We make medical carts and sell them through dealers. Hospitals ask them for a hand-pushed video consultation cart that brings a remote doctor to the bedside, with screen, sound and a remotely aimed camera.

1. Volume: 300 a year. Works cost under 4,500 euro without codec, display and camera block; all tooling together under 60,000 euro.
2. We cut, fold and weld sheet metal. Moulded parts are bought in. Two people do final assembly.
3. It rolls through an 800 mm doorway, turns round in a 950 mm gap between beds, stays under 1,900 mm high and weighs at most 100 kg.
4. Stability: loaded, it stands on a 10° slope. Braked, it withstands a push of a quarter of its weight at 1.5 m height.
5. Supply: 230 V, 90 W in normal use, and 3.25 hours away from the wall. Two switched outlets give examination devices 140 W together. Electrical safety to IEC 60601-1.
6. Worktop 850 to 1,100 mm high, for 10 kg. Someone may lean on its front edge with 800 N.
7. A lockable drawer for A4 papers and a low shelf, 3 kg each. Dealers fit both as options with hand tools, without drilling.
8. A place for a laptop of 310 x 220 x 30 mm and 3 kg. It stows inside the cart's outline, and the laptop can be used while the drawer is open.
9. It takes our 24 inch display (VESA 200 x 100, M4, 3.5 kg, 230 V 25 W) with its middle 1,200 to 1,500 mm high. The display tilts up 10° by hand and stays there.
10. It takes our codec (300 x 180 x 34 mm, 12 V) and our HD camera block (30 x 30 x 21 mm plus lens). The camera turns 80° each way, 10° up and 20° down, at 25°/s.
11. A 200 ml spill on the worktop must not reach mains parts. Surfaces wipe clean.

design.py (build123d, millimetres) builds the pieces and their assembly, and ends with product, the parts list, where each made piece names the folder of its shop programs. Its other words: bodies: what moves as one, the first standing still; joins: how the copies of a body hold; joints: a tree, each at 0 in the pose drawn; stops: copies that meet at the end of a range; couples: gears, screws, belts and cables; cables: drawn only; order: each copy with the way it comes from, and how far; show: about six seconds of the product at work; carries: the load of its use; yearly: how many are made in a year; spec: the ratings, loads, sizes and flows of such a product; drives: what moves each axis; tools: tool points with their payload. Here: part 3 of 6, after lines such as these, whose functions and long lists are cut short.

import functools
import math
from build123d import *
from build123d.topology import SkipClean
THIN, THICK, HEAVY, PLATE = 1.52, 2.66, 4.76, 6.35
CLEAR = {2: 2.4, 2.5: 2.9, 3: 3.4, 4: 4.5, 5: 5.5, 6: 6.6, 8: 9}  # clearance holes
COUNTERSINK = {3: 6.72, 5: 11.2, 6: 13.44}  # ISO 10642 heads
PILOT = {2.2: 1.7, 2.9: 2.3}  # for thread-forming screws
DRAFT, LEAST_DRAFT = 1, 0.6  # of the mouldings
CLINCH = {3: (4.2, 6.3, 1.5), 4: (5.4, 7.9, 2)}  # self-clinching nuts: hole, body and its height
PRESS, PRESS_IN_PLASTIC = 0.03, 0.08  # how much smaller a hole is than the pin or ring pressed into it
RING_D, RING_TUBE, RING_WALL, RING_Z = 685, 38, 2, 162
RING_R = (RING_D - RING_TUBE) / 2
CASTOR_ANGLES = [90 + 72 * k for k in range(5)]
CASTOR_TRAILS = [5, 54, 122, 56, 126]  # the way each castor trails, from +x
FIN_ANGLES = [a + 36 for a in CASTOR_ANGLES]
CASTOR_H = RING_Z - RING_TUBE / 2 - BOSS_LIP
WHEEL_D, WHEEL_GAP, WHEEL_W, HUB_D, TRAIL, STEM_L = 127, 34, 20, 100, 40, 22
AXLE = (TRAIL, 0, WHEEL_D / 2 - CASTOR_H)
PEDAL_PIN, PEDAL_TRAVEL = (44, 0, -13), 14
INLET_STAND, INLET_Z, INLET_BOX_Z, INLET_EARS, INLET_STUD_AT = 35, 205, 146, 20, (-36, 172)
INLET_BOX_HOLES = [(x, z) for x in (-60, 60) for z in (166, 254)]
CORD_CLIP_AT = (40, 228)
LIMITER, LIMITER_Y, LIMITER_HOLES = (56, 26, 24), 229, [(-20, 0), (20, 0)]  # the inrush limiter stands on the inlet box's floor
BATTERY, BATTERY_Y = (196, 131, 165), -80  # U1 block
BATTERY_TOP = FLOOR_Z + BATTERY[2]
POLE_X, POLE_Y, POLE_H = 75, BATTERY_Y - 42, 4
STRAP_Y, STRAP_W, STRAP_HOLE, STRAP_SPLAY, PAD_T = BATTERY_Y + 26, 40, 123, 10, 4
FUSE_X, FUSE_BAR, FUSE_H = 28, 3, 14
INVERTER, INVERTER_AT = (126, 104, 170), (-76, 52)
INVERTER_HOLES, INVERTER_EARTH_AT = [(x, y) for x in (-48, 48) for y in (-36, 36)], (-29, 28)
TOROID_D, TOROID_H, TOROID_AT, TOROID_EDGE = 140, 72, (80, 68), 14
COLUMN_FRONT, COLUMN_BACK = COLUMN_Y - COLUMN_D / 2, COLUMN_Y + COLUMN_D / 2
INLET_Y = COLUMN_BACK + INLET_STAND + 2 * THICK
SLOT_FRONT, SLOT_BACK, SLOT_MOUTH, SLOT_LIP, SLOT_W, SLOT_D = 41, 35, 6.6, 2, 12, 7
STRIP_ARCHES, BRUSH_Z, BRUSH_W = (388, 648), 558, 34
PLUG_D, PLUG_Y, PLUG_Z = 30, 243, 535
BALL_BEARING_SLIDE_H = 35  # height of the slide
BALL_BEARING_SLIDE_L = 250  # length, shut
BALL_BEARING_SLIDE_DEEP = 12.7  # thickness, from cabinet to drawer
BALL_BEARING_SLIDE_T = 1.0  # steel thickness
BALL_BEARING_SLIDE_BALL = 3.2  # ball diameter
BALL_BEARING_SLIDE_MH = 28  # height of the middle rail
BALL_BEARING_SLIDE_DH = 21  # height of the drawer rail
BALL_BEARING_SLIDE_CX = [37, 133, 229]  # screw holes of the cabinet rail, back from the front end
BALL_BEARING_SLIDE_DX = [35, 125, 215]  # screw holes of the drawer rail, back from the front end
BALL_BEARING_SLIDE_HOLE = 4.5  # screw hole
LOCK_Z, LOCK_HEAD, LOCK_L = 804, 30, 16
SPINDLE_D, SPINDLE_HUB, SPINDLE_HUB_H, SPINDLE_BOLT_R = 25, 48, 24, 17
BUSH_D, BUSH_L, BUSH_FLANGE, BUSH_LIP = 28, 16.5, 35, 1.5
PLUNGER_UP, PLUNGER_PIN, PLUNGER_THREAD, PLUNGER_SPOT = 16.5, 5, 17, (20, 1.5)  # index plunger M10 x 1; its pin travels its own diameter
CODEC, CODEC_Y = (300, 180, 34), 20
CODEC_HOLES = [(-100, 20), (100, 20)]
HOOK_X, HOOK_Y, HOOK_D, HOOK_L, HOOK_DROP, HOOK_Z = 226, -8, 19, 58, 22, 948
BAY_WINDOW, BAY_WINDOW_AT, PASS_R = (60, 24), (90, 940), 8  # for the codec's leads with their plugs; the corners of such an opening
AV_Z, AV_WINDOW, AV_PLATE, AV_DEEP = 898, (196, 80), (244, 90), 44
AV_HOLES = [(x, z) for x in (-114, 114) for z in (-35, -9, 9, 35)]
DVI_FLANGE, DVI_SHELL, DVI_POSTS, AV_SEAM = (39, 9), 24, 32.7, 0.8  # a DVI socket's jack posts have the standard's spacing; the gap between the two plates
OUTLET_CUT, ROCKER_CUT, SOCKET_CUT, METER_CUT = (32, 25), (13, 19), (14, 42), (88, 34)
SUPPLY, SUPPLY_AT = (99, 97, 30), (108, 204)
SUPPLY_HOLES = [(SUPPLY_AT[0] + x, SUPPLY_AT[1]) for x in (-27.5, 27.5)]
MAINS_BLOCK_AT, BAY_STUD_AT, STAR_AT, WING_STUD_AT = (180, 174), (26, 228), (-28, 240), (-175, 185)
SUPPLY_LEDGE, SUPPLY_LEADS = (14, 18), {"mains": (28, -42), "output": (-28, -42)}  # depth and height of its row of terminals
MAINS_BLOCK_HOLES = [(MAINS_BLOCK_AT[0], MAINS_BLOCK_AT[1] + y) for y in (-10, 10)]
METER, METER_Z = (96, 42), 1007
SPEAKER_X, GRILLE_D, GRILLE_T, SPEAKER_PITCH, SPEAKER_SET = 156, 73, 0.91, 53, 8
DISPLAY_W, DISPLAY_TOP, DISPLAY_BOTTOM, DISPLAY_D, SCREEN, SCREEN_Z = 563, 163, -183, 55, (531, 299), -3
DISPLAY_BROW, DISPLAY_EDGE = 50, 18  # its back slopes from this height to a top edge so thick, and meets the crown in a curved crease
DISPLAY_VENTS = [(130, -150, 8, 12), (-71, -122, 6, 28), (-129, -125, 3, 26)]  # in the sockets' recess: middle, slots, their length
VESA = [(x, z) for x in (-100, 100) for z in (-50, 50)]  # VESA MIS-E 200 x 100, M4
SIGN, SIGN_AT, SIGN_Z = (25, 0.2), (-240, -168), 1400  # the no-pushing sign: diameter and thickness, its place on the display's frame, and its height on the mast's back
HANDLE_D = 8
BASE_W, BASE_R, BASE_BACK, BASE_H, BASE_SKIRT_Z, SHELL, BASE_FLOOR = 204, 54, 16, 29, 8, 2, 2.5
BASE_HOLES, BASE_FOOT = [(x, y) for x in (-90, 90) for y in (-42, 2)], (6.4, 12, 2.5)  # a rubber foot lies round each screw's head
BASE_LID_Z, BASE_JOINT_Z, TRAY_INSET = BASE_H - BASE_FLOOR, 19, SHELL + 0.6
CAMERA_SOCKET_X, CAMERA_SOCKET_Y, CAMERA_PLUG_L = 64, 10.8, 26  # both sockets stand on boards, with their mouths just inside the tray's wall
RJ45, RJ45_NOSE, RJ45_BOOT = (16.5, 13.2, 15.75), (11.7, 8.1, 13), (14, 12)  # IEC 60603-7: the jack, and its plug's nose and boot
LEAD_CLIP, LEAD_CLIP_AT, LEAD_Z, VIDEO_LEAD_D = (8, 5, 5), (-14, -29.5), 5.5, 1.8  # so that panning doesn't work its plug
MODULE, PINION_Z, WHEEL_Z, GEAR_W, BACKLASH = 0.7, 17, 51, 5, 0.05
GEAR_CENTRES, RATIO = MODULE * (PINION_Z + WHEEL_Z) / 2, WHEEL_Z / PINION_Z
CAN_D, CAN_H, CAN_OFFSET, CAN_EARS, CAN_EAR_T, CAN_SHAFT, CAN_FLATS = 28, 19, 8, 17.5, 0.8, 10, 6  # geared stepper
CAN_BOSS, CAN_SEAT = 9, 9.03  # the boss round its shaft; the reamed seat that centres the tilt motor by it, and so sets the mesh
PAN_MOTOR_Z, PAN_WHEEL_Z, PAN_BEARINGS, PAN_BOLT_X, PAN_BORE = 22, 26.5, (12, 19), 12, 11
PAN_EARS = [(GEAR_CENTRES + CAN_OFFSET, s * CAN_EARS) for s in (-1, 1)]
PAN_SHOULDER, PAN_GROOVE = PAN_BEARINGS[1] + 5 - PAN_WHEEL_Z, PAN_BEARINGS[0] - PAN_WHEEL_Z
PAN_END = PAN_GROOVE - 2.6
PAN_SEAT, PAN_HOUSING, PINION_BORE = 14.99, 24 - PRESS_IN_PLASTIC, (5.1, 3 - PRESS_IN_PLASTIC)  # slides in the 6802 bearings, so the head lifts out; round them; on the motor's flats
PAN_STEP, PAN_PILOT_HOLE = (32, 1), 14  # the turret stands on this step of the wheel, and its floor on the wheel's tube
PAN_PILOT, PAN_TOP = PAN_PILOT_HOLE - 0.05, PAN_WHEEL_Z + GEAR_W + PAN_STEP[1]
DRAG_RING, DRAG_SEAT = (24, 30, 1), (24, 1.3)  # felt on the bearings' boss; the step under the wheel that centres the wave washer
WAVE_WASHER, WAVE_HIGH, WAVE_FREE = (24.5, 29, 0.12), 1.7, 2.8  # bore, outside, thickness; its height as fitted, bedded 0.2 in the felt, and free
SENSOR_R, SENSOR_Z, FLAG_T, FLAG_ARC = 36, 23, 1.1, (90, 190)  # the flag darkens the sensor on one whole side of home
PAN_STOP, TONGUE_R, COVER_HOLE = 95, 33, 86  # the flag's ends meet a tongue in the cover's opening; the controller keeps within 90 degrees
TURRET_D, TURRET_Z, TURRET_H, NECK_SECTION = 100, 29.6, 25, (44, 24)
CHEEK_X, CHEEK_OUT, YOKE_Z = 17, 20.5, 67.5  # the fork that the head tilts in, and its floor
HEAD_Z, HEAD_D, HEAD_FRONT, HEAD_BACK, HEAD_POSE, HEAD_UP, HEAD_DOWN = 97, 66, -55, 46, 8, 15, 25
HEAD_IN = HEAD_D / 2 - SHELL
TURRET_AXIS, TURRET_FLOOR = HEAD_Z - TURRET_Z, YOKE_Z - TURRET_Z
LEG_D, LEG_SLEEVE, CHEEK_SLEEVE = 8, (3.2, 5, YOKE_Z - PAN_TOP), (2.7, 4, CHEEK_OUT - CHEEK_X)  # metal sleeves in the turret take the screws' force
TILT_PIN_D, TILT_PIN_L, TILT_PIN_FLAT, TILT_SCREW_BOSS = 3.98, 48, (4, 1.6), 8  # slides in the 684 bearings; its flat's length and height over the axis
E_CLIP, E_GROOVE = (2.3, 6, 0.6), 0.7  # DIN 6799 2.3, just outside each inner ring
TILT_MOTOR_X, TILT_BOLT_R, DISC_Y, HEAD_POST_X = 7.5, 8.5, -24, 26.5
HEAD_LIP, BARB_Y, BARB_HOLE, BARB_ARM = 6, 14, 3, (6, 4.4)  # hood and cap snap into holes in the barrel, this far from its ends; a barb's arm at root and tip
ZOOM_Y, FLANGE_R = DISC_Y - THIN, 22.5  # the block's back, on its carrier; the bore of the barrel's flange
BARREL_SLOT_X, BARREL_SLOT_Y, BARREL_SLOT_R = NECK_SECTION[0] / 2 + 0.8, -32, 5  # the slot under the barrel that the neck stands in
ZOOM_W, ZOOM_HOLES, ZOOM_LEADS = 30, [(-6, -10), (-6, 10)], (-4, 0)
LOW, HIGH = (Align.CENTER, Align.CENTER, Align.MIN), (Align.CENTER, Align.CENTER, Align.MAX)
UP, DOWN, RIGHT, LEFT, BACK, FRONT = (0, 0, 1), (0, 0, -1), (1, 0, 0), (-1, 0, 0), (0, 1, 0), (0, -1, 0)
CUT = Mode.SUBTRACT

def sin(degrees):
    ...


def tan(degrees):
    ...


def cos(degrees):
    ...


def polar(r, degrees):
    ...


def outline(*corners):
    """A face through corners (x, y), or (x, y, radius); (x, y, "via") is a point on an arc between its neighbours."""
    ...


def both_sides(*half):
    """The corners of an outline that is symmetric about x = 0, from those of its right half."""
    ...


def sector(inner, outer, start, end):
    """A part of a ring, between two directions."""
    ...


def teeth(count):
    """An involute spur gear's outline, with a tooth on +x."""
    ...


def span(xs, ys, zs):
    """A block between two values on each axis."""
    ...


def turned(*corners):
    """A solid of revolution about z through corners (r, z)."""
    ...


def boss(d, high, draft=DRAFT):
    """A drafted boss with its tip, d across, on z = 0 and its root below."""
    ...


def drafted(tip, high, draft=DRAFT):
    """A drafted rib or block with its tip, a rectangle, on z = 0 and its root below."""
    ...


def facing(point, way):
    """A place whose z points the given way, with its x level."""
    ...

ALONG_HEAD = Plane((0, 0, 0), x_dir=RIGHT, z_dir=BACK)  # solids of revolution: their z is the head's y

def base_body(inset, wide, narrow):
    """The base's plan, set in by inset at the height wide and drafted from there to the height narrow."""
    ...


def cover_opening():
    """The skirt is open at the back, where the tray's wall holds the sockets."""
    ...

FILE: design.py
def make_camera_cover():
    with BuildPart() as cover:
        add(base_body(0, BASE_SKIRT_Z, BASE_H))
        fillet(cover.edges().group_by(Axis.Z)[-1], 1.2)
        add([base_body(SHELL, BASE_SKIRT_Z, BASE_LID_Z), cover_opening()], mode=CUT)
        with BuildSketch():
            Circle(COVER_HOLE / 2)
            add(sector(TONGUE_R, COVER_HOLE, FLAG_ARC[1] + PAN_STOP, FLAG_ARC[0] - PAN_STOP + 360), mode=CUT)
        extrude(amount=BASE_H, mode=CUT)
        with Locations(*[facing((x, y, BASE_JOINT_Z), DOWN) for x, y in BASE_HOLES]):
            add(boss(5.8, BASE_LID_Z - BASE_JOINT_Z + 0.1))
            Hole(PILOT[2.9] / 2, BASE_LID_Z - BASE_JOINT_Z + 0.5)
    return cover.part


def make_pinion():
    with BuildPart() as pinion:
        extrude(teeth(PINION_Z), CAN_FLATS)
        Box(*PINION_BORE, 3 * CAN_FLATS, mode=CUT)  # pressed on the motor's two flats
    return pinion.part


def make_pan_wheel():
    seat, drag, step, tube, top = PAN_SEAT / 2, DRAG_SEAT[0] / 2, PAN_STEP[0] / 2, PAN_PILOT / 2, YOKE_Z - PAN_WHEEL_Z
    spindle = [(7.1, PAN_END), (seat, PAN_END + 0.4), (seat, PAN_GROOVE - 1.1), (7.15, PAN_GROOVE - 1.1), (7.15, PAN_GROOVE), (seat, PAN_GROOVE), (seat, PAN_SHOULDER), (8.7, PAN_SHOULDER)]
    with BuildPart() as wheel:  # with its hollow spindle, and the tube that centres the turret
        extrude(teeth(WHEEL_Z), GEAR_W)
        add(turned((0, PAN_END), *spindle, (8.7, -DRAG_SEAT[1]), (drag - 0.3, -DRAG_SEAT[1]), (drag, 0.3 - DRAG_SEAT[1]), (drag, 0), (step, 0), (step, PAN_TOP - PAN_WHEEL_Z), (tube, PAN_TOP - PAN_WHEEL_Z), (tube, top - 0.4), (tube - 0.4, top), (0, top)))
        Hole(PAN_BORE / 2)
        with Locations((-PAN_BOLT_X, 0), (PAN_BOLT_X, 0)):
            Hole(3 / 2)
    return wheel.part


def make_tilt_wheel():
    with BuildPart() as wheel:
        extrude(teeth(WHEEL_Z), GEAR_W)
        Cylinder(6.9 / 2, GEAR_W + 0.8, align=LOW)
        Hole(4.5 / 2)
        with Locations((0, -TILT_BOLT_R), (0, TILT_BOLT_R)):
            Hole(2.5 / 2)
    return wheel.part


def scoop(r, angle, side):
    """The room that the head takes when it is tilted by angle: side -1 at the front, 1 at the rear."""
    return Solid.make_cylinder(r, 80, Plane((0, 0, HEAD_Z - TURRET_Z), z_dir=(0, side * cos(angle), side * sin(angle))))


def scoops(inset):
    return [scoop(HEAD_D / 2 + 2 + inset, HEAD_DOWN, -1), scoop(HEAD_D / 2 + 2 + inset, -HEAD_UP, 1)]


def turret_body(inset):
    """The turret's drum and neck, or with the wall as inset the room under them."""
    r, (w, d) = TURRET_D / 2 - inset, NECK_SECTION
    with BuildPart() as body:
        add(turned((0, 0), (r, 0), (r - 2, TURRET_H - inset, 3 - inset), (0, TURRET_H - inset)))
        add(scoops(inset), mode=CUT)
        with Locations((0, 0, TURRET_FLOOR - inset)):
            add(drafted((w - 2 * inset, d - 2 * inset), TURRET_FLOOR - inset - 2, LEAST_DRAFT))
    return body.part


def cheek_bores():
    """Seats of the two 684 bearings, and of the sleeves of the tilt wheel's screws."""
    out, axis, r = NECK_SECTION[0] / 2, TURRET_AXIS, (9 - PRESS_IN_PLASTIC) / 2
    seat = turned((0, 1), (r, 1), (r, -4), (3.5, -4), (3.5, -5.5), (0, -5.5))
    return [facing((s * out, 0, axis), (s, 0, 0)) * seat for s in (-1, 1)] + [facing((CHEEK_X - 0.5, 0, axis + s * TILT_BOLT_R), RIGHT) * Solid.make_cylinder((CHEEK_SLEEVE[1] - PRESS_IN_PLASTIC) / 2, 6) for s in (-1, 1)]


def pan_flag():
    """A curved wall that hangs from the turret's roof into the home sensor and down past the cover's tongue."""
    root, tip = TURRET_H - SHELL / 2, SENSOR_Z + 2.6 - TURRET_Z
    half = FLAG_T / 2 + (root - tip) * tan(LEAST_DRAFT)
    past = math.degrees((root + TURRET_Z - BASE_H) * tan(LEAST_DRAFT) / SENSOR_R)  # what the draft takes off each end, down to the tongue
    with BuildPart() as flag:
        with BuildSketch(Plane.XY.offset(root)):
            add(sector(SENSOR_R - half, SENSOR_R + half, FLAG_ARC[0] - past, FLAG_ARC[1] + past))
        extrude(amount=tip - root, taper=LEAST_DRAFT)
        add(scoops(SHELL / 2), mode=CUT)
    return flag.part


def make_turret():
    (w, d), axis, floor, hub = NECK_SECTION, TURRET_AXIS, TURRET_FLOOR, PAN_TOP - TURRET_Z
    lean = lambda z: (axis - z) * tan(LEAST_DRAFT)
    top, inside = axis + d / 2, CHEEK_X + 0.2
    with BuildPart() as cheek:
        extrude(Plane.YZ * outline(*both_sides((d / 2, floor), (d / 2 - lean(floor) + lean(top), top, 11.4))), CHEEK_OUT)
        extrude(Plane.XZ * outline((-1, floor), (inside - lean(floor), floor), (inside - lean(top), top), (-1, top)), d, both=True, mode=CUT)
        with Locations(facing((CHEEK_OUT, 0, axis), RIGHT)):
            Cylinder(6, w / 2 - CHEEK_OUT, align=LOW)
    with BuildPart() as turret:
        add(turret_body(0))
        add(turret_body(SHELL), mode=CUT)
        add([cheek.part, cheek.part.mirror(Plane.YZ)])
        add(span((CHEEK_X, CHEEK_X + 1), (-3.5, 3.5), (floor, axis + 11.3)))  # the tilt wheel's seat
        with Locations(*[facing((s * PAN_BOLT_X, 0, hub), DOWN) for s in (-1, 1)]):  # two ribbed legs stand on the pan wheel
            add([boss(LEG_D, floor - hub - 1, LEAST_DRAFT), drafted((1, d - 3.4), floor - hub - 1, LEAST_DRAFT)])
        with Locations((0, 0, floor)):
            Hole(PAN_PILOT_HOLE / 2, SHELL)
            with Locations((-PAN_BOLT_X, 0), (PAN_BOLT_X, 0)):
                Hole((LEG_SLEEVE[1] - PRESS) / 2, floor)
        add(pan_flag())
        with Locations((-19, 0, axis + 16.5)):
            add(drafted((1.2, 3), 5.5))  # tilt flag
        add(cheek_bores(), mode=CUT)
    return turret.part


# ================================================================ camera head: about the tilt axis, the lens looks to -y
def head_disc():
    """The outline of the cradle's disc and of the carrier on it, with the holes for the block's screws and leads."""
    with BuildSketch() as disc:
        Circle(HEAD_IN - 0.25)
        add(outline(*both_sides((HEAD_D, -HEAD_D), (HEAD_D, -ZOOM_W / 2))), mode=CUT)
        for d, holes in ((CLEAR[2], ZOOM_HOLES), (9, [ZOOM_LEADS])):
            with Locations(*holes):
                Circle(d / 2, mode=CUT)
    return disc.sketch


def make_head_cradle():
    ear_y, wall = PAN_EARS[0][0], Plane.YZ.offset(TILT_MOTOR_X)
    with BuildPart() as cradle:
        extrude(Plane.XZ.offset(-DISC_Y) * head_disc(), -3)
        extrude(wall * outline((DISC_Y, -8), (12, -8, 6), (ear_y - 5, -22, 4), (ear_y + 5, -22, 4), (ear_y + 5, 22, 4), (ear_y - 5, 22, 4), (12, 8, 6), (DISC_Y, 8)), 3)
        add(span((0.3 - CHEEK_X, 2.8 - CHEEK_X), (DISC_Y, 0), (-5, 5)))
        add(span((-22, -14), (DISC_Y, 2.5), (19, 21)))  # carries the home sensor
        Cylinder(TILT_SCREW_BOSS / 2, TILT_SCREW_BOSS, align=LOW)
        with Locations(facing((0.3 - CHEEK_X, 0, 0), RIGHT)):
            Cylinder(5.5, 2 * CHEEK_X - GEAR_W - 0.6, align=LOW)
            Hole(4 / 2)
        with Locations((0, 0, TILT_SCREW_BOSS)):
            CounterBoreHole(3.2 / 2, 4 / 2, 4, TILT_SCREW_BOSS)  # M3 insert of the set screw
        with Locations(*[facing((TILT_MOTOR_X, y, z), RIGHT) for y, z in PAN_EARS]):
            Cylinder(3.2, 7, align=LOW)
            Hole(PILOT[2.9] / 2, 8)
        with Locations(facing((TILT_MOTOR_X, GEAR_CENTRES, 0), RIGHT)):
            Hole(CAN_SEAT / 2, 4)
        with Locations(*[facing((s * HEAD_POST_X, DISC_Y, 0), BACK) for s in (-1, 1)]):
            Cylinder(2.8, 9, align=LOW)
            Hole(PILOT[2.2] / 2, 9)
    return cradle.part


def make_tilt_pin():
    r, end, ring, groove = TILT_PIN_D / 2, TILT_PIN_L / 2, NECK_SECTION[0] / 2, E_CLIP[0] / 2
    half = [(r, ring), (groove, ring), (groove, ring + E_GROOVE), (r, ring + E_GROOVE), (r, end - 0.4), (r - 0.4, end), (0, end)]
    with BuildPart() as pin:
        add(turned(*half, *[(x, -z) for x, z in reversed(half)]))
        with Locations(facing((0, TILT_PIN_FLAT[1], 0), BACK)):
            Box(TILT_PIN_D, TILT_PIN_FLAT[0], r, align=LOW, mode=CUT)  # for the set screw
    return pin.part


def make_zoom_carrier():
    with BuildPart() as carrier:  # leads the block's heat into the barrel's flange, with paste on both faces
        extrude(head_disc(), THIN)
        with Locations((-HEAD_POST_X, 0), (HEAD_POST_X, 0)):
            Hole(2.6 / 2)
    return carrier.part


def barrel_slot():
    return outline(*both_sides((BARREL_SLOT_X, BARREL_SLOT_Y, BARREL_SLOT_R), (BARREL_SLOT_X, HEAD_BACK + HEAD_D / 2)))


def make_head_barrel():
    """The head's heat sink: its 3.7 W warm 0.02 m2 of anodised wall by 15 K."""
    r, flange = HEAD_D / 2, ZOOM_Y - SHELL
    with BuildPart() as barrel:
        add(ALONG_HEAD * turned((HEAD_IN, HEAD_FRONT), (r, HEAD_FRONT), (r, HEAD_BACK), (HEAD_IN, HEAD_BACK), (HEAD_IN, ZOOM_Y), (FLANGE_R, ZOOM_Y), (FLANGE_R, flange), (HEAD_IN, flange)))
        extrude(Pos(0, 0, -ZOOM_W / 2) * barrel_slot(), r, dir=DOWN, mode=CUT)
        with Locations(*[facing((s * HEAD_POST_X, ZOOM_Y, 0), FRONT) for s in (-1, 1)]):
            Hole(2.6 / 2, 3)
        with Locations(*[facing((0, y, 0), RIGHT) for y in (HEAD_FRONT + BARB_Y, HEAD_BACK - BARB_Y)]):
            Hole(BARB_HOLE / 2)
    return barrel.part


def barbs(end, way):
    r, root, y = HEAD_IN - 0.1, end + way * HEAD_LIP, end + way * BARB_Y
    tip, (wide, narrow) = y + way * 1.35, BARB_ARM
    corners = [(-0.5, -1.2), (0.6, -1.2), (0.6, -0.6), (-0.2, 1.35), (-0.5, 1.35)]
    with BuildPart() as arms:  # bent 0.5 over 7, they stretch by 1.5 %
        add(ALONG_HEAD * turned((r - 0.1, root), (r - 0.2, tip), (r - 1.2, tip), (r - 1.3, root)))
        extrude(Plane.YZ * outline((root, -wide / 2), (tip, -narrow / 2), (tip, narrow / 2), (root, wide / 2)), HEAD_D, both=True, mode=Mode.INTERSECT)
        for s in (-1, 1):
            extrude(outline(*[(s * (r + out), y + way * on) for out, on in corners]), 0.8, both=True)
    return arms.part.solids()


def make_head_cap():
    y, tip, r, lip, side = HEAD_BACK, 25, HEAD_D / 2, HEAD_IN - 0.1, BARREL_SLOT_X - 0.2
    less = (y - tip) * tan(LEAST_DRAFT)
    with BuildPart() as tongue:  # closes the barrel's slot behind the neck
        add(ALONG_HEAD * turned((r - less - 1.4, tip), (r - less, tip), (r, y), (lip - 0.5, y), (lip - 0.5, y - HEAD_LIP), (lip - 0.1, y - HEAD_LIP)))
        extrude(Pos(0, 0, -ZOOM_W / 2) * outline(*both_sides((side - less, tip), (side, y))), r, dir=DOWN, mode=Mode.INTERSECT)
    with BuildPart() as cap:
        add(ALONG_HEAD * turned((lip - 1.5, y - HEAD_LIP), (lip - 0.1, y - HEAD_LIP), (lip, y), (r, y), (r - 0.1, y + 5, 4), (16, y + 8, 60), (0, y + 8), (0, y + 6), (16, y + 6, 58), (lip - 1.65, y + 3.4, 2)))
        add([tongue.part, *barbs(y, -1)])
    return cap.part


def make_lens_hood():
    r, y, lip = HEAD_D / 2 - 0.3, HEAD_FRONT, HEAD_IN - 0.1
    with BuildPart() as hood:
        add(ALONG_HEAD * turned((r - 3, y - 2), (r - 0.1, y - 2, 0.8), (r, y), (lip, y), (lip - 0.1, y + HEAD_LIP), (lip - 1.6, y + HEAD_LIP), (lip - 1.8, y + 2), (22, y + 5.5), (14.5, y + 7.5), (14.5, y + 5.5), (19, y + 4.5), (19, y + 3), (22, y + 3)))
        add(barbs(y, 1))
    return hood.part


# ================================================================ standard parts
KEY_AF = {2: 1.5, 2.5: 1.5, 3: 2, 4: 2.5, 5: 3, 6: 4, 6.35: 4, 8: 5}
CAP_HEAD = {2: 3.8, 3: 5.5, 5: 8.5, 6: 10, 8: 13}
NUTS = {"ISO10511 M5": (5, 8, 4.7), "ISO10511 M8": (8, 13, 6.8), "ISO4035 M6": (6, 10, 3), "ISO4035 M10x1": (10, 16, 5), "ISO4035 M10x0.75": (10, 16, 5), "ISO4035 M12x1": (12, 18, 6)}


@functools.cache
def make_screw(name):
    """A screw by its standard and size; its head bears on z = 0."""
    kind, size = name.split()[:2]
    d, length = map(float, size.lstrip("M").split("x"))
    r, end = d / 2, min(0.12 * d, 0.6)
    shank = [(0, -length), (r - end, -length), (r, end - length)]
    with BuildPart() as screw:
        if kind == "ISO10642":
            top = 0
            add(turned(*shank, (r, -0.62 * d), (1.12 * d, 0), (0, 0)))
        elif kind == "ISO4762":
            top = d
            add(turned(*shank, (r, 0), (CAP_HEAD[d] / 2, 0), (CAP_HEAD[d] / 2, 0.9 * d), (CAP_HEAD[d] / 2 - 0.1 * d, top), (0, top)))
        elif kind == "TAPPING":
            top = 0.83 * d
            add(turned((0, -length), (0.1 * d, -length), (r, 0.8 * d - length), (r, 0), (0.95 * d, 0), (0.95 * d, top, 0.35 * d), (0, top)))
        else:
            top, rim = 0.55 * d, (0.95 if d < 6 else 0.875) * d
            add(turned(*shank, (r, 0), (rim, 0), (rim, 0.08 * d), (0.75 * rim, 0.38 * d, "via"), (0.39 * d, top), (0, top)))
        with BuildSketch(Plane.XY.offset(top)):
            if kind == "TAPPING":
                Rectangle(d, 0.2 * d)
                Rectangle(0.2 * d, d)
            else:
                RegularPolygon((KEY_AF[d] + (kind == "ISO4762") * 0.16 * d) / 2, 6, major_radius=False)
        extrude(amount=-0.4 * d, mode=CUT)
    return screw.part


@functools.cache
def make_nut(name):
    d, across, high = NUTS[name]
    with BuildPart() as nut:
        with BuildSketch():
            RegularPolygon(across / 2, 6, major_radius=False)
        extrude(amount=high)
        if "10511" in name:
            Cylinder(0.47 * across, high + 0.3 * d, align=LOW)
        Hole(d / 2)
    return nut.part


def make_sleeve(bore, outside, high):
    """Washers, spacers, inserts and bearing rings."""
    with BuildPart() as sleeve:
        Cylinder(outside / 2, high, align=LOW)
        Hole(bore / 2)
    return sleeve.part


def make_insert(bore, outside, length):
    with BuildPart() as insert:
        Cylinder(outside / 2, length, align=HIGH)
        Hole(bore / 2)
    return insert.part


def make_pin(d, length):
    with BuildPart() as pin:
        Cylinder(d / 2, length, align=LOW)
        chamfer(pin.edges().filter_by(GeomType.CIRCLE), d / 10)
    return pin.part


def make_pillar(d, across, length):
    """A hex standoff, tapped at z = 0, with a stud of 2 d at its other end."""
    with BuildPart() as pillar:
        with BuildSketch():
            RegularPolygon(across / 2, 6, major_radius=False)
        extrude(amount=length)
        Cylinder(d / 2, length + 2 * d, align=LOW)
        Hole(d / 2, 9)
    return pillar.part


def make_clinch_nut(d):
    shank, body, high = CLINCH[d]
    with BuildPart() as nut:
        Cylinder(body / 2, high, align=LOW)
        Cylinder(shank / 2, 0.9, align=HIGH)
        Hole(d / 2)
    return nut.part


def make_earth_stud():
    with BuildPart() as stud:  # its head lies flush in the sheet's far face, z = 0
        Cylinder(5 / 2, 12, align=LOW)
        chamfer(stud.edges().group_by(Axis.Z)[-1], 0.6)
    return stud.part


def make_grommet(hole, wall, blind=False):
    r = hole / 2
    with BuildPart() as grommet:  # the wall lies below z = 0
        add(turned((0, 1.5), (r + 2, 1.5, 1), (r + 2, 0), (r, 0), (r, -wall), (r + 1, -wall), (r + 1, -wall - 1.5, 0.8), (0, -wall - 1.5)))
        with Locations(facing((0, 0, -wall - 1.5), DOWN)):
            Hole(r - 1.5, wall + 1.5 if blind else None)
    return grommet.part


def make_long_grommet(hole, wall, *cords):
    """Split, so that it goes in after the leads: open, or gripping cords that are each (diameter, height over its middle)."""
    with BuildPart() as grommet:  # the wall lies below z = 0
        for more, z, high in ((2, 0, 1.5), (0, -wall, wall), (1, -wall - 1.5, 1.5)):
            with BuildSketch(Plane.XY.offset(z)):
                RectangleRounded(hole[0] + 2 * more, hole[1] + 2 * more, PASS_R + more)
            extrude(amount=high)
        with BuildSketch():
            for d, y in cords:
                with Locations((0, y)):
                    Circle(d / 2)
            if not cords:
                RectangleRounded(hole[0] - 3, hole[1] - 3, PASS_R - 1.5)
        extrude(amount=wall + 2, both=True, mode=CUT)
    return grommet.part

def make_slot_nut():
    with BuildPart() as nut:
        Box(SLOT_W - 1.2, 16, 5, align=HIGH)
        Box(SLOT_MOUTH - 0.3, 16, 1, align=LOW)
        Hole(6 / 2)
        with Locations((0, 5.5, 2 - SLOT_D)):
            Sphere(2)  # the sprung ball bears on the slot's floor, so the nut stays where it is put
    return nut.part


def make_bush():
    with BuildPart() as bush:  # its flange bears on z = 0
        add(turned((SPINDLE_D / 2, BUSH_LIP), (BUSH_FLANGE / 2, BUSH_LIP), (BUSH_FLANGE / 2, 0), (BUSH_D / 2, 0), (BUSH_D / 2, BUSH_LIP - BUSH_L), (SPINDLE_D / 2, BUSH_LIP - BUSH_L)))
    return bush.part


def make_disc_spring(t, high):
    with BuildPart() as disc:  # as tightened, about its middle; the inner edge is the high one
        add(turned((8, -high / 2), (8, t - high / 2), (4.1, high / 2), (4.1, high / 2 - t)))
    return disc.part


def make_wave_washer():
    (bore, outside, t), wave = WAVE_WASHER, (WAVE_HIGH - WAVE_WASHER[2]) / 2
    rim = lambda d: Edge.make_spline([(*polar(d / 2, a), wave + wave * cos(3 * a)) for a in range(0, 360, 10)], periodic=True)
    with BuildPart() as washer:  # as fitted
        extrude(Face.make_surface_from_curves(rim(bore), rim(outside)), t, dir=UP)
    return washer.part


def make_set_screw():
    with BuildPart() as screw:  # ISO 4026 M3 x 6; its top is z = 0
        add(turned((0, -6), (1.14, -6), (1.5, -5.64), (1.5, 0), (0, 0)))
        with BuildSketch():
            RegularPolygon(1.5 / 2, 6, major_radius=False)
        extrude(amount=-2.3, mode=CUT)
    return screw.part


def make_e_clip():
    groove, outside, t = E_CLIP
    with BuildPart() as clip:  # open toward -y
        with BuildSketch():
            Circle(outside / 2)
            Circle(groove / 2, mode=CUT)
            add(outline(*both_sides((0.97, 0), (0.97, -1.2), (1.4, -outside / 2))), mode=CUT)
        extrude(amount=t)
    return clip.part


def make_circlip():
    with BuildPart() as clip:
        with BuildSketch():
            with Locations((0, 0.4)):
                Circle(8.9)
            with Locations((-3.3, -8.2), (3.3, -8.2)):
                Circle(1.9)
            Circle(14.3 / 2, mode=CUT)
            Rectangle(3.3, 14, align=(Align.CENTER, Align.MAX), mode=CUT)
        extrude(amount=1)
    return clip.part


# ================================================================ castors: z = 0 seats on the boss, the wheels trail to +x
def make_castor_stem():
    with BuildPart() as stem:
        Cylinder(12 / 2, STEM_L, align=LOW)
        with BuildSketch():
            RegularPolygon(24 / 2, 6, major_radius=False)
        extrude(amount=-8)
        Cylinder(14 / 2, 45, align=HIGH)
    return stem.part


def make_castor_hood():
    x, _, z = AXLE
    px, _, pz = PEDAL_PIN
    with BuildPart() as hood:
        add(turned((0, -8), (24, -8), (26, -10), (26, -17), (24.5, -18), (24.5, -52), (17, -72), (0, -72)))
        with Locations(*[facing((x, s * (WHEEL_GAP / 2 - 1), z), (0, s, 0)) for s in (-1, 1)]):
            Cylinder(WHEEL_D / 2 + 1.5, WHEEL_W, align=LOW, mode=CUT)
        extrude(Plane.XZ * outline((-14, -10), (-22, -70, 40), (-8, -113, 18), (78, -113, 18), (94, -75, 40), (88, pz - 16, 6), (px, pz - 3), (px - 10, -10)), WHEEL_GAP / 2 - 1, both=True)
        with Locations(facing(AXLE, BACK)):
            Hole(10.1 / 2)
        with Locations(facing(PEDAL_PIN, BACK)):
            Hole(5.05)
        with Locations((0, 0, -8)):
            Hole(14.1 / 2, 37.1)
    return hood.part


def make_castor_pedal():
    with BuildPart() as pedal:
        with Locations(facing((0, 0, 0), BACK)):
            Cylinder(5, WHEEL_GAP - 4)
        extrude(Plane.XZ * outline((0, 5), (2, -1), (40, 0), (60, 2, 1.5), (60, 6, 1.5), (34, 7, 30)), WHEEL_GAP / 2 - 2, both=True)
    return pedal.part


def make_castor_hubs():
    r, inner, outer = HUB_D / 2, WHEEL_GAP / 2, WHEEL_GAP / 2 + WHEEL_W
    half = [(5, inner), (r, inner), (r, outer - 0.5), (r - 10, outer + 1, 60), (0, outer + 1)]
    with BuildPart() as hubs:
        add(ALONG_HEAD * turned(*half, *[(c[0], -c[1], *c[2:]) for c in reversed(half)]))
    return hubs.part


def make_castor_tyre():
    with BuildPart() as tyre:
        add(turned((HUB_D / 2, 0), (WHEEL_D / 2, 0, 4), (WHEEL_D / 2, WHEEL_W - 1, 10), (HUB_D / 2, WHEEL_W - 1)))
    return tyre.part


# ================================================================ power units
def make_battery():
    with BuildPart() as battery:
        Box(*BATTERY, align=LOW)
        fillet(battery.edges().filter_by(Axis.Z), 6)
        with Locations(*[(s * POLE_X, POLE_Y - BATTERY_Y, BATTERY[2] + POLE_H) for s in (-1, 1)]):
            Cylinder(8, POLE_H, align=HIGH)
            Hole(6 / 2, 12)
    return battery.part


def make_battery_fuse():
    with BuildPart() as fuse:  # its bar lies on the pole; the lead's thread is insulated from the bar, and reached only through the fuse
        extrude(outline((-10, -10, 4), (FUSE_X, -10), (FUSE_X, 10), (-10, 10, 4)), FUSE_BAR)
        Hole(6.5 / 2)
        with BuildSketch():
            with Locations((FUSE_X, 0)):
                RectangleRounded(22, 22, 3)
        extrude(amount=FUSE_H)
        with Locations((FUSE_X, 0, FUSE_H)):
            Hole(6 / 2, 11)
    return fuse.part


def make_battery_pad():
    with BuildPart() as pad:  # as the strap squeezes it; 6 thick when free
        Box(BATTERY[0] - 16, STRAP_W, PAD_T, align=LOW)
    return pad.part


def make_ring_terminal(d, wire):
    """The eye lies on z = 0, the barrel points to +x."""
    with BuildPart() as terminal:
        Cylinder(d, 1, align=LOW)
        add(span((0, d + 3), (-wire / 2, wire / 2), (0, 1)))
        with Locations(facing((d + 2, 0, wire / 2 + 0.4), RIGHT)):
            Cylinder(wire / 2 + 0.3, 9, align=LOW)
        Hole(d / 2 + 0.2)
    return terminal.part


def make_inverter():
    w, d, h = INVERTER
    with BuildPart() as inverter:
        Box(w, d, h, align=LOW)
        fillet(inverter.edges().filter_by(Axis.Z), 3)
        with Locations(*INVERTER_HOLES, (*INVERTER_EARTH_AT, h)):
            Hole(5 / 2, 9)
        with Locations((-20, d / 2, 90)), Locations(*[(0, 0, 12 * k) for k in range(-4, 5)]):
            Box(60, 2, 5, mode=CUT)
    return inverter.part


def make_transformer():
    r = TOROID_D / 2
    with BuildPart() as toroid:
        add(turned((4.5, 0), (r, 0, TOROID_EDGE), (r, TOROID_H, TOROID_EDGE), (4.5, TOROID_H)))
    return toroid.part


def make_inrush_limiter():
    with BuildPart() as limiter:
        Box(*LIMITER, align=LOW)
        fillet(limiter.edges().filter_by(Axis.Z), 2)
        with Locations(*LIMITER_HOLES):
            Hole(3 / 2, 7)
    return limiter.part


def make_inlet():
    with BuildPart() as inlet:  # the flange seats on z = 0
        extrude(outline(*both_sides((15.5, -25.75, 2), (INLET_EARS + 5, -4, 4), (INLET_EARS + 5, 4, 4), (15.5, 25.75, 2))), 3)
        with BuildSketch():
            RectangleRounded(27.1, 47.1, 2.3)
        extrude(amount=-24)
        extrude(Pos(0, -13.5, 3) * iec_face(0), -16.5, mode=CUT)
        with Locations((0, 14, 3)):
            Box(19, 13, 4)  # the two-pole rocker
        with Locations((0, 0.3, 3)):
            Box(24, 8, 1, mode=CUT)  # the fuse drawer
        with Locations((-INLET_EARS, 0, 3), (INLET_EARS, 0, 3)):
            CounterSinkHole(CLEAR[3] / 2, COUNTERSINK[3] / 2, counter_sink_angle=90)
    return inlet.part


def iec_face(play):
    """The section of an IEC 60320 C13 connector."""
    return outline(*both_sides((12.3 - play, play - 8.3), (12.3 - play, 3.3), (7.3, 8.3 - play)))


def make_cord_connector():
    with BuildPart() as plug:
        extrude(iec_face(0), -16.5)
        with BuildSketch():
            RectangleRounded(28, 19, 5)
        extrude(amount=22)
        with Locations(facing((-10, 0, 15), LEFT)):
            Cone(6.5, 5, 16, align=LOW)
    return plug.part


def make_mains_plug():
    r = PLUG_D / 2
    with BuildPart() as plug:
        add(turned((0, -42), (5, -42), (7, -30), (r - 1, -26, 4), (r, -12), (r, 26, 2), (0, 26)))
    return plug.part


def make_plug_cap():
    r = PLUG_D / 2
    with BuildPart() as cap:
        add(turned((0, 0), (r - 3, 0), (r - 3, 3), (r, 6), (r, 30, 12), (0, 30)))
    return cap.part


def make_plug_clip():
    r, foot = PLUG_D / 2, COLUMN_BACK - PLUG_Y
    with BuildPart() as clip:
        with BuildSketch():
            Circle(r + 1.5)
            add(outline(*both_sides((7, foot), (7, 0))))
            Circle(r, mode=CUT)
            add(outline(*both_sides((0, 0), (2 * r, 1.2 * r), (2 * r, 2 * r))), mode=CUT)
        extrude(amount=8, both=True)
        with Locations(facing((0, foot + 4, 0), BACK)):
            CounterBoreHole(CLEAR[6] / 2, 11 / 2, 0.01, 20)
    return clip.part


def make_cord_clip():
    with BuildPart() as clip:  # the cord runs along x, 12 above the screw
        with BuildSketch(Plane.YZ):
            with Locations((12, 5)):
                Circle(5)
            add(outline((-5, 0), (12, 0), (12, 2), (-5, 2)))
            with Locations((12, 5)):
                Circle(3.6, mode=CUT)
        extrude(amount=5, both=True)
        Hole(CLEAR[4] / 2)
    return clip.part


def snap_in(cut, bezel, high, deep, panel):
    """A panel part: its bezel seats on z = 0, and two barbs on springy arms catch behind the panel."""
    w, h = cut[0] / 2 - 0.15, cut[1] / 2 - 0.15
    with BuildPart() as part:
        with BuildSketch():
            RectangleRounded(*bezel, 1.5)
        extrude(amount=high)
        Box(2 * w, 2 * h, deep, align=HIGH)
        for s in (-1, 1):
            extrude(Plane.XZ * outline((s * (w - 0.5), -panel), (s * (w + 0.65), -panel), (s * w, -panel - 3), (s * (w - 0.5), -panel - 3)), 2.5, both=True)
    return part.part


def make_outlet():
    with BuildPart() as outlet:
        add(snap_in(OUTLET_CUT, (36, 30), 2, 24, THIN))
        extrude(Plane.XY.offset(2) * iec_face(-1.5), -14, mode=CUT)
        extrude(Plane.XY.offset(2) * iec_face(0.3), -14)
        with Locations((-7, -2, 2), (7, -2, 2), (0, 2, 2)):
            Box(2.4, 4.6, 20, mode=CUT)
    return outlet.part


def make_outlet_switch():
    with BuildPart() as switch:
        add(snap_in(ROCKER_CUT, (16, 22), 2, 18, THIN))
        extrude(Plane.YZ * outline((-8, 2), (8, 2), (8, 6), (0, 3.5), (-8, 3)), 5, both=True)
    return switch.part


def make_device_socket():
    with BuildPart() as socket:
        add(snap_in(SOCKET_CUT, (18, 50), 11, 18, THIN))
        with Locations((0, 0, 11)):
            Box(9, 26, 12, mode=CUT)
            with Locations((0, -19), (0, 19)):
                Cylinder(2.5, 4, align=LOW)
    return socket.part


def make_board_socket(body, nose):
    with BuildPart() as socket:  # its mouth is z = 0
        Box(*body, align=HIGH)
        Box(*nose, align=HIGH, mode=CUT)
    return socket.part


def make_lead_plug(nose, boot):
    with BuildPart() as plug:
        with BuildSketch():
            RectangleRounded(*boot, 2)
        extrude(amount=CAMERA_PLUG_L)
        Box(*nose, align=HIGH)
    return plug.part


def make_camera_socket():
    with BuildPart() as socket:
        add(make_board_socket(RJ45, RJ45_NOSE))
        add(span((-3.1, 3.1), (0, RJ45_NOSE[1] / 2 + 1), (-7, -2)), mode=CUT)  # the latch catches here
    return socket.part


def make_camera_plug():
    top = RJ45_NOSE[1] / 2
    with BuildPart() as plug:
        add(make_lead_plug(RJ45_NOSE, RJ45_BOOT))
        extrude(Plane.YZ * outline((top, -2), (top + 0.6, -2), (top, -6)), 3, both=True)  # its latch, without the lever
    return plug.part


def make_lead_clip():
    with BuildPart() as clip:  # the lead snaps in from above, and runs along y
        with BuildSketch(Plane.XZ):
            Rectangle(LEAD_CLIP[0], 1, align=(Align.CENTER, Align.MIN))
            Rectangle(LEAD_CLIP[0] / 2, LEAD_CLIP[2], align=(Align.CENTER, Align.MIN))
            with Locations((0, LEAD_Z - BASE_FLOOR)):
                Circle(VIDEO_LEAD_D / 2, mode=CUT)
                Rectangle(1.2, LEAD_CLIP[2], align=(Align.CENTER, Align.MIN), mode=CUT)
        extrude(amount=LEAD_CLIP[1] / 2, both=True)
    return clip.part


def make_cable_brush():
    with BuildPart() as brush:
        add(snap_in((BRUSH_W, BRUSH_W), (BRUSH_W + 4, BRUSH_W + 4), 1.5, 6.5, THIN))
        with Locations((0, 0, 1.5)), GridLocations(6, 1, 5, 1):
            Box(1.5, BRUSH_W - 4, 2, mode=CUT)
    return brush.part


def make_meter():
    with BuildPart() as meter:
        add(snap_in(METER_CUT, METER, 1.5, 12, THIN))
        with Locations((4, 10, 1.5)), GridLocations(10, 1, 5, 1):
            Hole(2, 1)  # charge lamps
        with Locations((0, -9, 1.5)):
            Box(20, 7, 2)  # main button
        with Locations((-33, -9, 1.5), (33, -9, 1.5)):
            Box(8, 5, 1.4)
    return meter.part


def make_panel_part(head, high, thread, length, bore):
    """A round socket, breaker or pin that a nut holds in a panel; its head seats on z = 0."""
    with BuildPart() as part:
        Cylinder(head / 2, high, align=LOW)
        chamfer(part.edges().group_by(Axis.Z)[-1], 0.5)
        Cylinder(thread / 2, length, align=HIGH)
        with Locations((0, 0, high)):
            if bore > 0:
                Hole(bore / 2, high + length - 3)
            else:
                Cylinder(-bore / 2, 12 if thread == 6 else 5, align=LOW)
    return part.part


def make_supply():
    (w, d, h), (deep, high) = SUPPLY, SUPPLY_LEDGE
    with BuildPart() as supply:
        Box(w, d, h, align=LOW)
        add(span((-w / 2 + 2, w / 2), (-d / 2, deep - d / 2), (high, h)), mode=CUT)  # the row of terminals
        with Locations((0, 8, h)), GridLocations(9, 1, 9, 1):
            Box(4, 56, 1.6, mode=CUT)
        with Locations(*[(x - SUPPLY_AT[0], 0) for x, _ in SUPPLY_HOLES]):
            Hole(3 / 2, 5)
    return supply.part


def make_terminal_cover():
    (w, d, h), (deep, high) = SUPPLY, SUPPLY_LEDGE
    with BuildPart() as cover:  # clips over the supply's terminals, and lets only the sheathed leads in
        add(span((-w / 2 + 2, w / 2), (-d / 2, deep - d / 2), (high, h)))
        add(span((-w / 2 + 2, w / 2 - 1), (1 - d / 2, deep - d / 2), (high, h - 1)), mode=CUT)
        with Locations(*SUPPLY_LEADS.values()):
            Hole(5.5 / 2)
    return cover.part


def make_mains_block():
    with BuildPart() as block:
        Box(24, 34, 16, align=LOW)
        with Locations(*[(0, y - MAINS_BLOCK_AT[1]) for _, y in MAINS_BLOCK_HOLES]):
            Hole(3 / 2, 7)
    return block.part


# ================================================================ video and sound units
def make_codec():
    w, d, h = CODEC
    with BuildPart() as codec:
        Box(w, d, h, align=LOW)
        fillet(codec.edges().filter_by(Axis.Z), 8)
        with Locations((0, -d / 2, h / 2)):
            Box(38, 1.6, 18, mode=CUT)  # the remote control's window
        with Locations(*[(s * x, -d / 2, h / 2) for s in (-1, 1) for x in range(50, 135, 12)]):
            Box(6, 3, 14, mode=CUT)
        with Locations(*[(x, y - CODEC_Y) for x, y in CODEC_HOLES]):
            Hole(4 / 2, 7)
    return codec.part


def make_video_switch():
    with BuildPart() as switch:  # its face lies on z = 0
        Box(AV_PLATE[0], AV_PLATE[1] - 2, 5, align=HIGH)
        Box(AV_WINDOW[0], AV_PLATE[1] - 2, AV_DEEP, align=HIGH)
        with Locations(*AV_HOLES):
            Hole(3 / 2)
    return switch.part


def make_flat_socket(w, h, high):
    with BuildPart() as socket:
        Box(w, h, high, align=LOW)
        with Locations((0, 0, high)):
            Box(w - 2, h - 2, 2, mode=CUT)
    return socket.part


def make_dvi_socket():
    with BuildPart() as socket:
        Box(*DVI_FLANGE, THIN, align=LOW)
        add(make_flat_socket(DVI_SHELL, DVI_FLANGE[1], 6))
        with BuildSketch():
            with GridLocations(DVI_POSTS, 1, 2, 1):
                RegularPolygon(4.75 / 2, 6, major_radius=False)
        extrude(amount=6)
        with Locations((0, 0, 6)), GridLocations(DVI_POSTS, 1, 2, 1):
            Hole(2.3 / 2, 4)
    return socket.part


def make_round_socket(d, high, bore):
    with BuildPart() as socket:
        Cylinder(d / 2, high, align=LOW)
        with Locations((0, 0, high)):
            Hole(bore / 2, high - 0.5)
    return socket.part


def make_speaker():
    with BuildPart() as speaker:  # the flange's back lies on z = 0
        with BuildSketch():
            RectangleRounded(66, 66, 9)
        extrude(amount=0.8)
        add(turned((0, 0), (30, 0), (25.5, -19), (22.5, -19), (22.5, -33), (0, -33)))
        add(turned((0, 1), (29, 1), (24, -1), (9.5, -15), (5, -12.5, "via"), (0, -11.5)), mode=CUT)
        with GridLocations(SPEAKER_PITCH, SPEAKER_PITCH, 2, 2):
            Hole(3.6 / 2)
    return speaker.part


def make_display():
    x, y, top, low = DISPLAY_W / 2, -DISPLAY_D, DISPLAY_TOP, DISPLAY_BOTTOM
    with BuildPart() as display:  # about the middle of its VESA holes, on its back
        extrude(Plane.XY.offset(low) * outline(*both_sides((x, y), (x, y + 22), (205, -11, "via"), (115, 0))), top - low)
        for z, back, bulge, side in ((DISPLAY_BROW, 3.6, -7.4, y + 25.6), (top, y + DISPLAY_EDGE, y + DISPLAY_EDGE - 2, y + DISPLAY_EDGE - 6)):
            with BuildSketch(Plane.XY.offset(z)):
                add(outline(*both_sides((115, back), (205, bulge, "via"), (x + 1, side), (x + 1, 10))))
        loft(ruled=True, mode=CUT)
        extrude(Plane.XZ * outline(*both_sides((172, low), (172, -81, 14))), 27, mode=CUT)  # the sockets' recess
        add(span((-27.5, 27.5), (-40, -22), (low - 19, low + 40)))  # the stub of its stand
        with Locations(*[(75, -17, -81), (-120, -17, -81)]):
            Box(26, 16, 30, align=HIGH)  # video and mains plugs
        with Locations((0, 0, 76)), GridLocations(8, 1, 41, 1):
            Box(4, 2 * 13, 14, mode=CUT)
        for across, up, count, long in DISPLAY_VENTS:
            with Locations((across, -27, up)), GridLocations(5, 1, count, 1):
                Box(2.5, 2 * 2, long, mode=CUT)
        with Locations((-142, -27, -168)):
            Box(7, 2 * 4, 3, mode=CUT)  # security slot
        with Locations(*[facing((s * 59, -27, low + 9), BACK) for s in (-1, 1)]):
            Hole(3, 3)  # the wells of its case screws
        with Locations((0, y, SCREEN_Z)):
            Box(SCREEN[0] + 2.4, 8, SCREEN[1] + 2.4, mode=CUT)
        with Locations(*[facing((x, 0, z), BACK) for x, z in VESA]):
            Hole(4 / 2, 10)
    return display.part


def make_screen():
    with BuildPart() as screen:
        Box(SCREEN[0], 2, SCREEN[1], align=(Align.CENTER, Align.MAX, Align.CENTER))
    return screen.part


def make_no_pushing_sign():
    with BuildPart() as sign:
        Cylinder(SIGN[0] / 2, SIGN[1], align=LOW)
    return sign.part


def make_microphone():
    with BuildPart() as microphone:
        add(turned((0, 0), (18, 0), (18, 4), (12, 15, "via"), (0, 20)))
        Hole(4 / 2, 8)
    return microphone.part


def make_plunger_body():
    with BuildPart() as body:  # its hexagon's underside is z = 0
        Cylinder(10 / 2, PLUNGER_THREAD, align=HIGH)
        chamfer(body.edges().group_by(Axis.Z)[0], 0.6)
        with BuildSketch():
            RegularPolygon(13 / 2, 6, major_radius=False)
        extrude(amount=6)
        Hole(PLUNGER_PIN / 2 + 0.03)
    return body.part


def make_plunger():
    r, tip = PLUNGER_PIN / 2, -PLUNGER_THREAD - PLUNGER_PIN
    with BuildPart() as plunger:  # with the pin out
        add(turned((0, tip), (r - 0.4, tip), (r, tip + 0.4), (r, 6.3), (6.5, 6.3), (6, 15, 4), (10.5, 18, 1.5), (10.5, 26.3, 4), (0, 26.3)))
    return plunger.part


def make_ball_knob():
    with BuildPart() as knob:
        Sphere(8)
        Cylinder(HANDLE_D / 2 - 0.045, 9, align=HIGH, mode=CUT)
    return knob.part


def make_tube_plug():
    r = HOOK_D / 2
    with BuildPart() as plug:
        add(turned((0, -10), (r - 2, -10), (r - 1.455, -9), (r - 1.455, 0), (r, 0), (r, 4, 2), (0, 4)))
    return plug.part


def ball_bearing_slide_helper(height, web, lip, turned, back, front):
    low = min(web, lip)
    with BuildPart() as rail:
        with BuildSketch(Plane.YZ.offset(back)):
            with Locations((0, low)):
                Rectangle(height, abs(lip - web), align=(Align.CENTER, Align.MIN))
            with Locations((0, low + (BALL_BEARING_SLIDE_T if web < lip else -BALL_BEARING_SLIDE_T))):
                Rectangle(height - 2 * BALL_BEARING_SLIDE_T - 2 * turned, abs(lip - web), align=(Align.CENTER, Align.MIN), mode=Mode.SUBTRACT)
            with Locations((0, (web + lip) / 2)):
                Rectangle(height - 2 * BALL_BEARING_SLIDE_T, abs(lip - web) - 2 * BALL_BEARING_SLIDE_T, mode=Mode.SUBTRACT)  # the edges turn in over the balls
        extrude(amount=front - back)
        fillet(rail.edges().filter_by(Axis.X).group_by(Axis.Z)[0 if web < lip else -1], BALL_BEARING_SLIDE_T)
    return rail.part


def make_ball_bearing_slide_cabinet_rail():
    with BuildPart() as rail:
        add(ball_bearing_slide_helper(BALL_BEARING_SLIDE_H, 0, BALL_BEARING_SLIDE_DEEP - 1.8, 1.5, -BALL_BEARING_SLIDE_L, 0))
        with Locations(*[Location((-BALL_BEARING_SLIDE_L / 2, s * (BALL_BEARING_SLIDE_H + BALL_BEARING_SLIDE_MH - 2 * BALL_BEARING_SLIDE_T) / 4, 7.6), (0, 90, 0)) for s in (-1, 1)]):
            Cylinder(BALL_BEARING_SLIDE_BALL / 2 + 0.05, BALL_BEARING_SLIDE_L + 1, mode=Mode.SUBTRACT)  # the balls' tracks
        with Locations((-BALL_BEARING_SLIDE_L + BALL_BEARING_SLIDE_T / 2, 0, 0)):
            Box(BALL_BEARING_SLIDE_T, BALL_BEARING_SLIDE_H / 3, BALL_BEARING_SLIDE_DEEP - 3, align=(Align.CENTER, Align.CENTER, Align.MIN))  # the stop at the back
        with Locations(*[(-x, 0, BALL_BEARING_SLIDE_T) for x in BALL_BEARING_SLIDE_CX]):
            Hole(BALL_BEARING_SLIDE_HOLE / 2)
        with BuildSketch():
            with Locations(*[(-x - 16, 0) for x in BALL_BEARING_SLIDE_CX[:2]]):
                SlotOverall(10, BALL_BEARING_SLIDE_HOLE, rotation=90)
        extrude(amount=BALL_BEARING_SLIDE_T, mode=Mode.SUBTRACT)  # to set the height
    return rail.part


def make_ball_bearing_slide_middle_rail():
    with BuildPart() as rail:
        add(ball_bearing_slide_helper(BALL_BEARING_SLIDE_MH, 3.4, BALL_BEARING_SLIDE_DEEP - 1.4, 1.5, 3 - BALL_BEARING_SLIDE_L, -1))
        with Locations(*[(-x, 0, 4) for x in BALL_BEARING_SLIDE_CX]):
            Hole(5)  # lets the cabinet's screws through
        with Locations(*[Location((-0.74 * BALL_BEARING_SLIDE_L, s * (BALL_BEARING_SLIDE_H + BALL_BEARING_SLIDE_MH - 2 * BALL_BEARING_SLIDE_T) / 4, 7.6), (0, 90, 0)) for s in (-1, 1)]):
            Cylinder(BALL_BEARING_SLIDE_BALL / 2, 0.44 * BALL_BEARING_SLIDE_L)
        with Locations(*[Location((-0.26 * BALL_BEARING_SLIDE_L, s * (BALL_BEARING_SLIDE_MH + BALL_BEARING_SLIDE_DH - 2 * BALL_BEARING_SLIDE_T) / 4, 7.6), (0, 90, 0)) for s in (-1, 1)]):
            Cylinder(BALL_BEARING_SLIDE_BALL / 2, 0.44 * BALL_BEARING_SLIDE_L)  # the inner rows
    return rail.part


def make_ball_bearing_slide_drawer_rail():
    with BuildPart() as rail:
        add(ball_bearing_slide_helper(BALL_BEARING_SLIDE_DH, BALL_BEARING_SLIDE_DEEP, 5.2, 0, 3 - BALL_BEARING_SLIDE_L, 0))
        with Locations(*[Location((-BALL_BEARING_SLIDE_L / 2, s * (BALL_BEARING_SLIDE_MH + BALL_BEARING_SLIDE_DH - 2 * BALL_BEARING_SLIDE_T) / 4, 7.6), (0, 90, 0)) for s in (-1, 1)]):
            Cylinder(BALL_BEARING_SLIDE_BALL / 2 + 0.05, BALL_BEARING_SLIDE_L + 1, mode=Mode.SUBTRACT)
        with Locations(*[(-x, 0, BALL_BEARING_SLIDE_DEEP) for x in BALL_BEARING_SLIDE_DX]):
            Hole(BALL_BEARING_SLIDE_HOLE / 2)
    return rail.part


def make_lock_barrel():
    with BuildPart() as barrel:  # the drawer front's face is z = 0
        Cylinder(19 / 2, LOCK_L, align=HIGH)
        Box(16, 19, 2 * LOCK_L, mode=Mode.INTERSECT)
        Cylinder(LOCK_HEAD / 2, 4, align=LOW)
        chamfer(barrel.edges().group_by(Axis.Z)[-1], 2)
        Hole(13.1 / 2)
    return barrel.part


def make_lock_plug():
    with BuildPart() as plug:
        with Locations((0, 0, 4)):
            Cylinder(13 / 2, LOCK_L + 4.2, align=HIGH)
            Box(7.8, 2.3, 16, mode=CUT)
        with Locations((0, 0, -LOCK_L - 2.2)):
            Box(7, 7, 2, align=LOW)  # the square that drives the cam
            Hole(4 / 2, 9)
    return plug.part


def make_lock_cam():
    with BuildPart() as cam:
        extrude(outline((-8, -8, 8), (35, -8, 3), (35, 8, 3), (-8, 8, 8)), -2)
        Box(7.1, 7.1, 6, mode=CUT)
    return cam.part


def make_lock_nut():
    with BuildPart() as nut:
        with BuildSketch():
            RegularPolygon(22 / 2, 6, major_radius=False)
            Circle(19 / 2, mode=CUT)
        extrude(amount=-3)
    return nut.part


def make_stepper():
    with BuildPart() as motor:  # the ears' face is z = 0, the can lies toward +x
        with Locations((CAN_OFFSET, 0)):
            Cylinder(CAN_D / 2, CAN_H, align=HIGH)
        with BuildSketch():
            with Locations((CAN_OFFSET, 0)):
                SlotOverall(2 * CAN_EARS + 7, 7, rotation=90)
                with Locations((0, -CAN_EARS), (0, CAN_EARS)):
                    Circle(4.2 / 2, mode=CUT)
        extrude(amount=-CAN_EAR_T)
        add(span((CAN_OFFSET, CAN_OFFSET + 17), (-7.3, 7.3), (1 - CAN_H, -1.5)))
        Cylinder(CAN_BOSS / 2, 1.5, align=LOW)
        Hole(5.1 / 2, 6)
    return motor.part


def make_stepper_shaft():
    with BuildPart() as shaft:
        with Locations((0, 0, -5.5)):
            Cylinder(5 / 2, CAN_SHAFT + 5.5, align=LOW)
        add([span((-3, 3), (s * 1.5, s * 3), (CAN_SHAFT - CAN_FLATS, CAN_SHAFT)) for s in (-1, 1)], mode=CUT)
    return shaft.part


def make_home_sensor():
    with BuildPart() as sensor:  # the flag passes along y
        Box(8, 5, 6, align=LOW)
        add(span((-1.5, 1.5), (-3, 3), (1.5, 6)), mode=CUT)
    return sensor.part


def make_zoom_block():
    with BuildPart() as zoom:
        add(span((-ZOOM_W / 2, ZOOM_W / 2), (ZOOM_Y - 21, ZOOM_Y), (-ZOOM_W / 2, ZOOM_W / 2)))
        with Locations(facing((0, ZOOM_Y - 21, 0), FRONT)):
            Cylinder(14, 5, align=LOW)
        with Locations(*[facing((x, ZOOM_Y, z), BACK) for x, z in ZOOM_HOLES]):
            Hole(2 / 2, 5)
    return zoom.part


def make_lens():
    with BuildPart() as lens:
        add(turned((0, 0), (11.5, 0), (11.5, 0.5), (6, 1.9, "via"), (0, 2.4)))
    return lens.part


# ================================================================ places
CASTORS = [Pos(*polar(RING_R, a), CASTOR_H) * Rot(0, 0, trail) for a, trail in zip(CASTOR_ANGLES, CASTOR_TRAILS)]
FINS = [Rot(0, 0, a) * Pos(0, 0, RING_Z) for a in FIN_ANGLES]
INLET = facing((0, INLET_Y, INLET_Z), BACK)
CONNECTOR = INLET * Pos(0, -13.5, 3)
LIMITER_SEAT = Pos(0, LIMITER_Y, INLET_BOX_Z + THICK)
CORD_CLIP = facing((CORD_CLIP_AT[0], INLET_Y, CORD_CLIP_AT[1]), BACK)
PLUG = Pos(SLOT_BACK, PLUG_Y, PLUG_Z)
PLUS, MINUS = [Pos(s * POLE_X, POLE_Y, BATTERY_TOP + POLE_H) * Rot(0, 0, 90) for s in (1, -1)]
FUSE = PLUS * Pos(FUSE_X, 0, FUSE_H)
INLET_PILLARS = [facing((x, INLET_Y - THICK, z), FRONT) for x, z in INLET_BOX_HOLES]
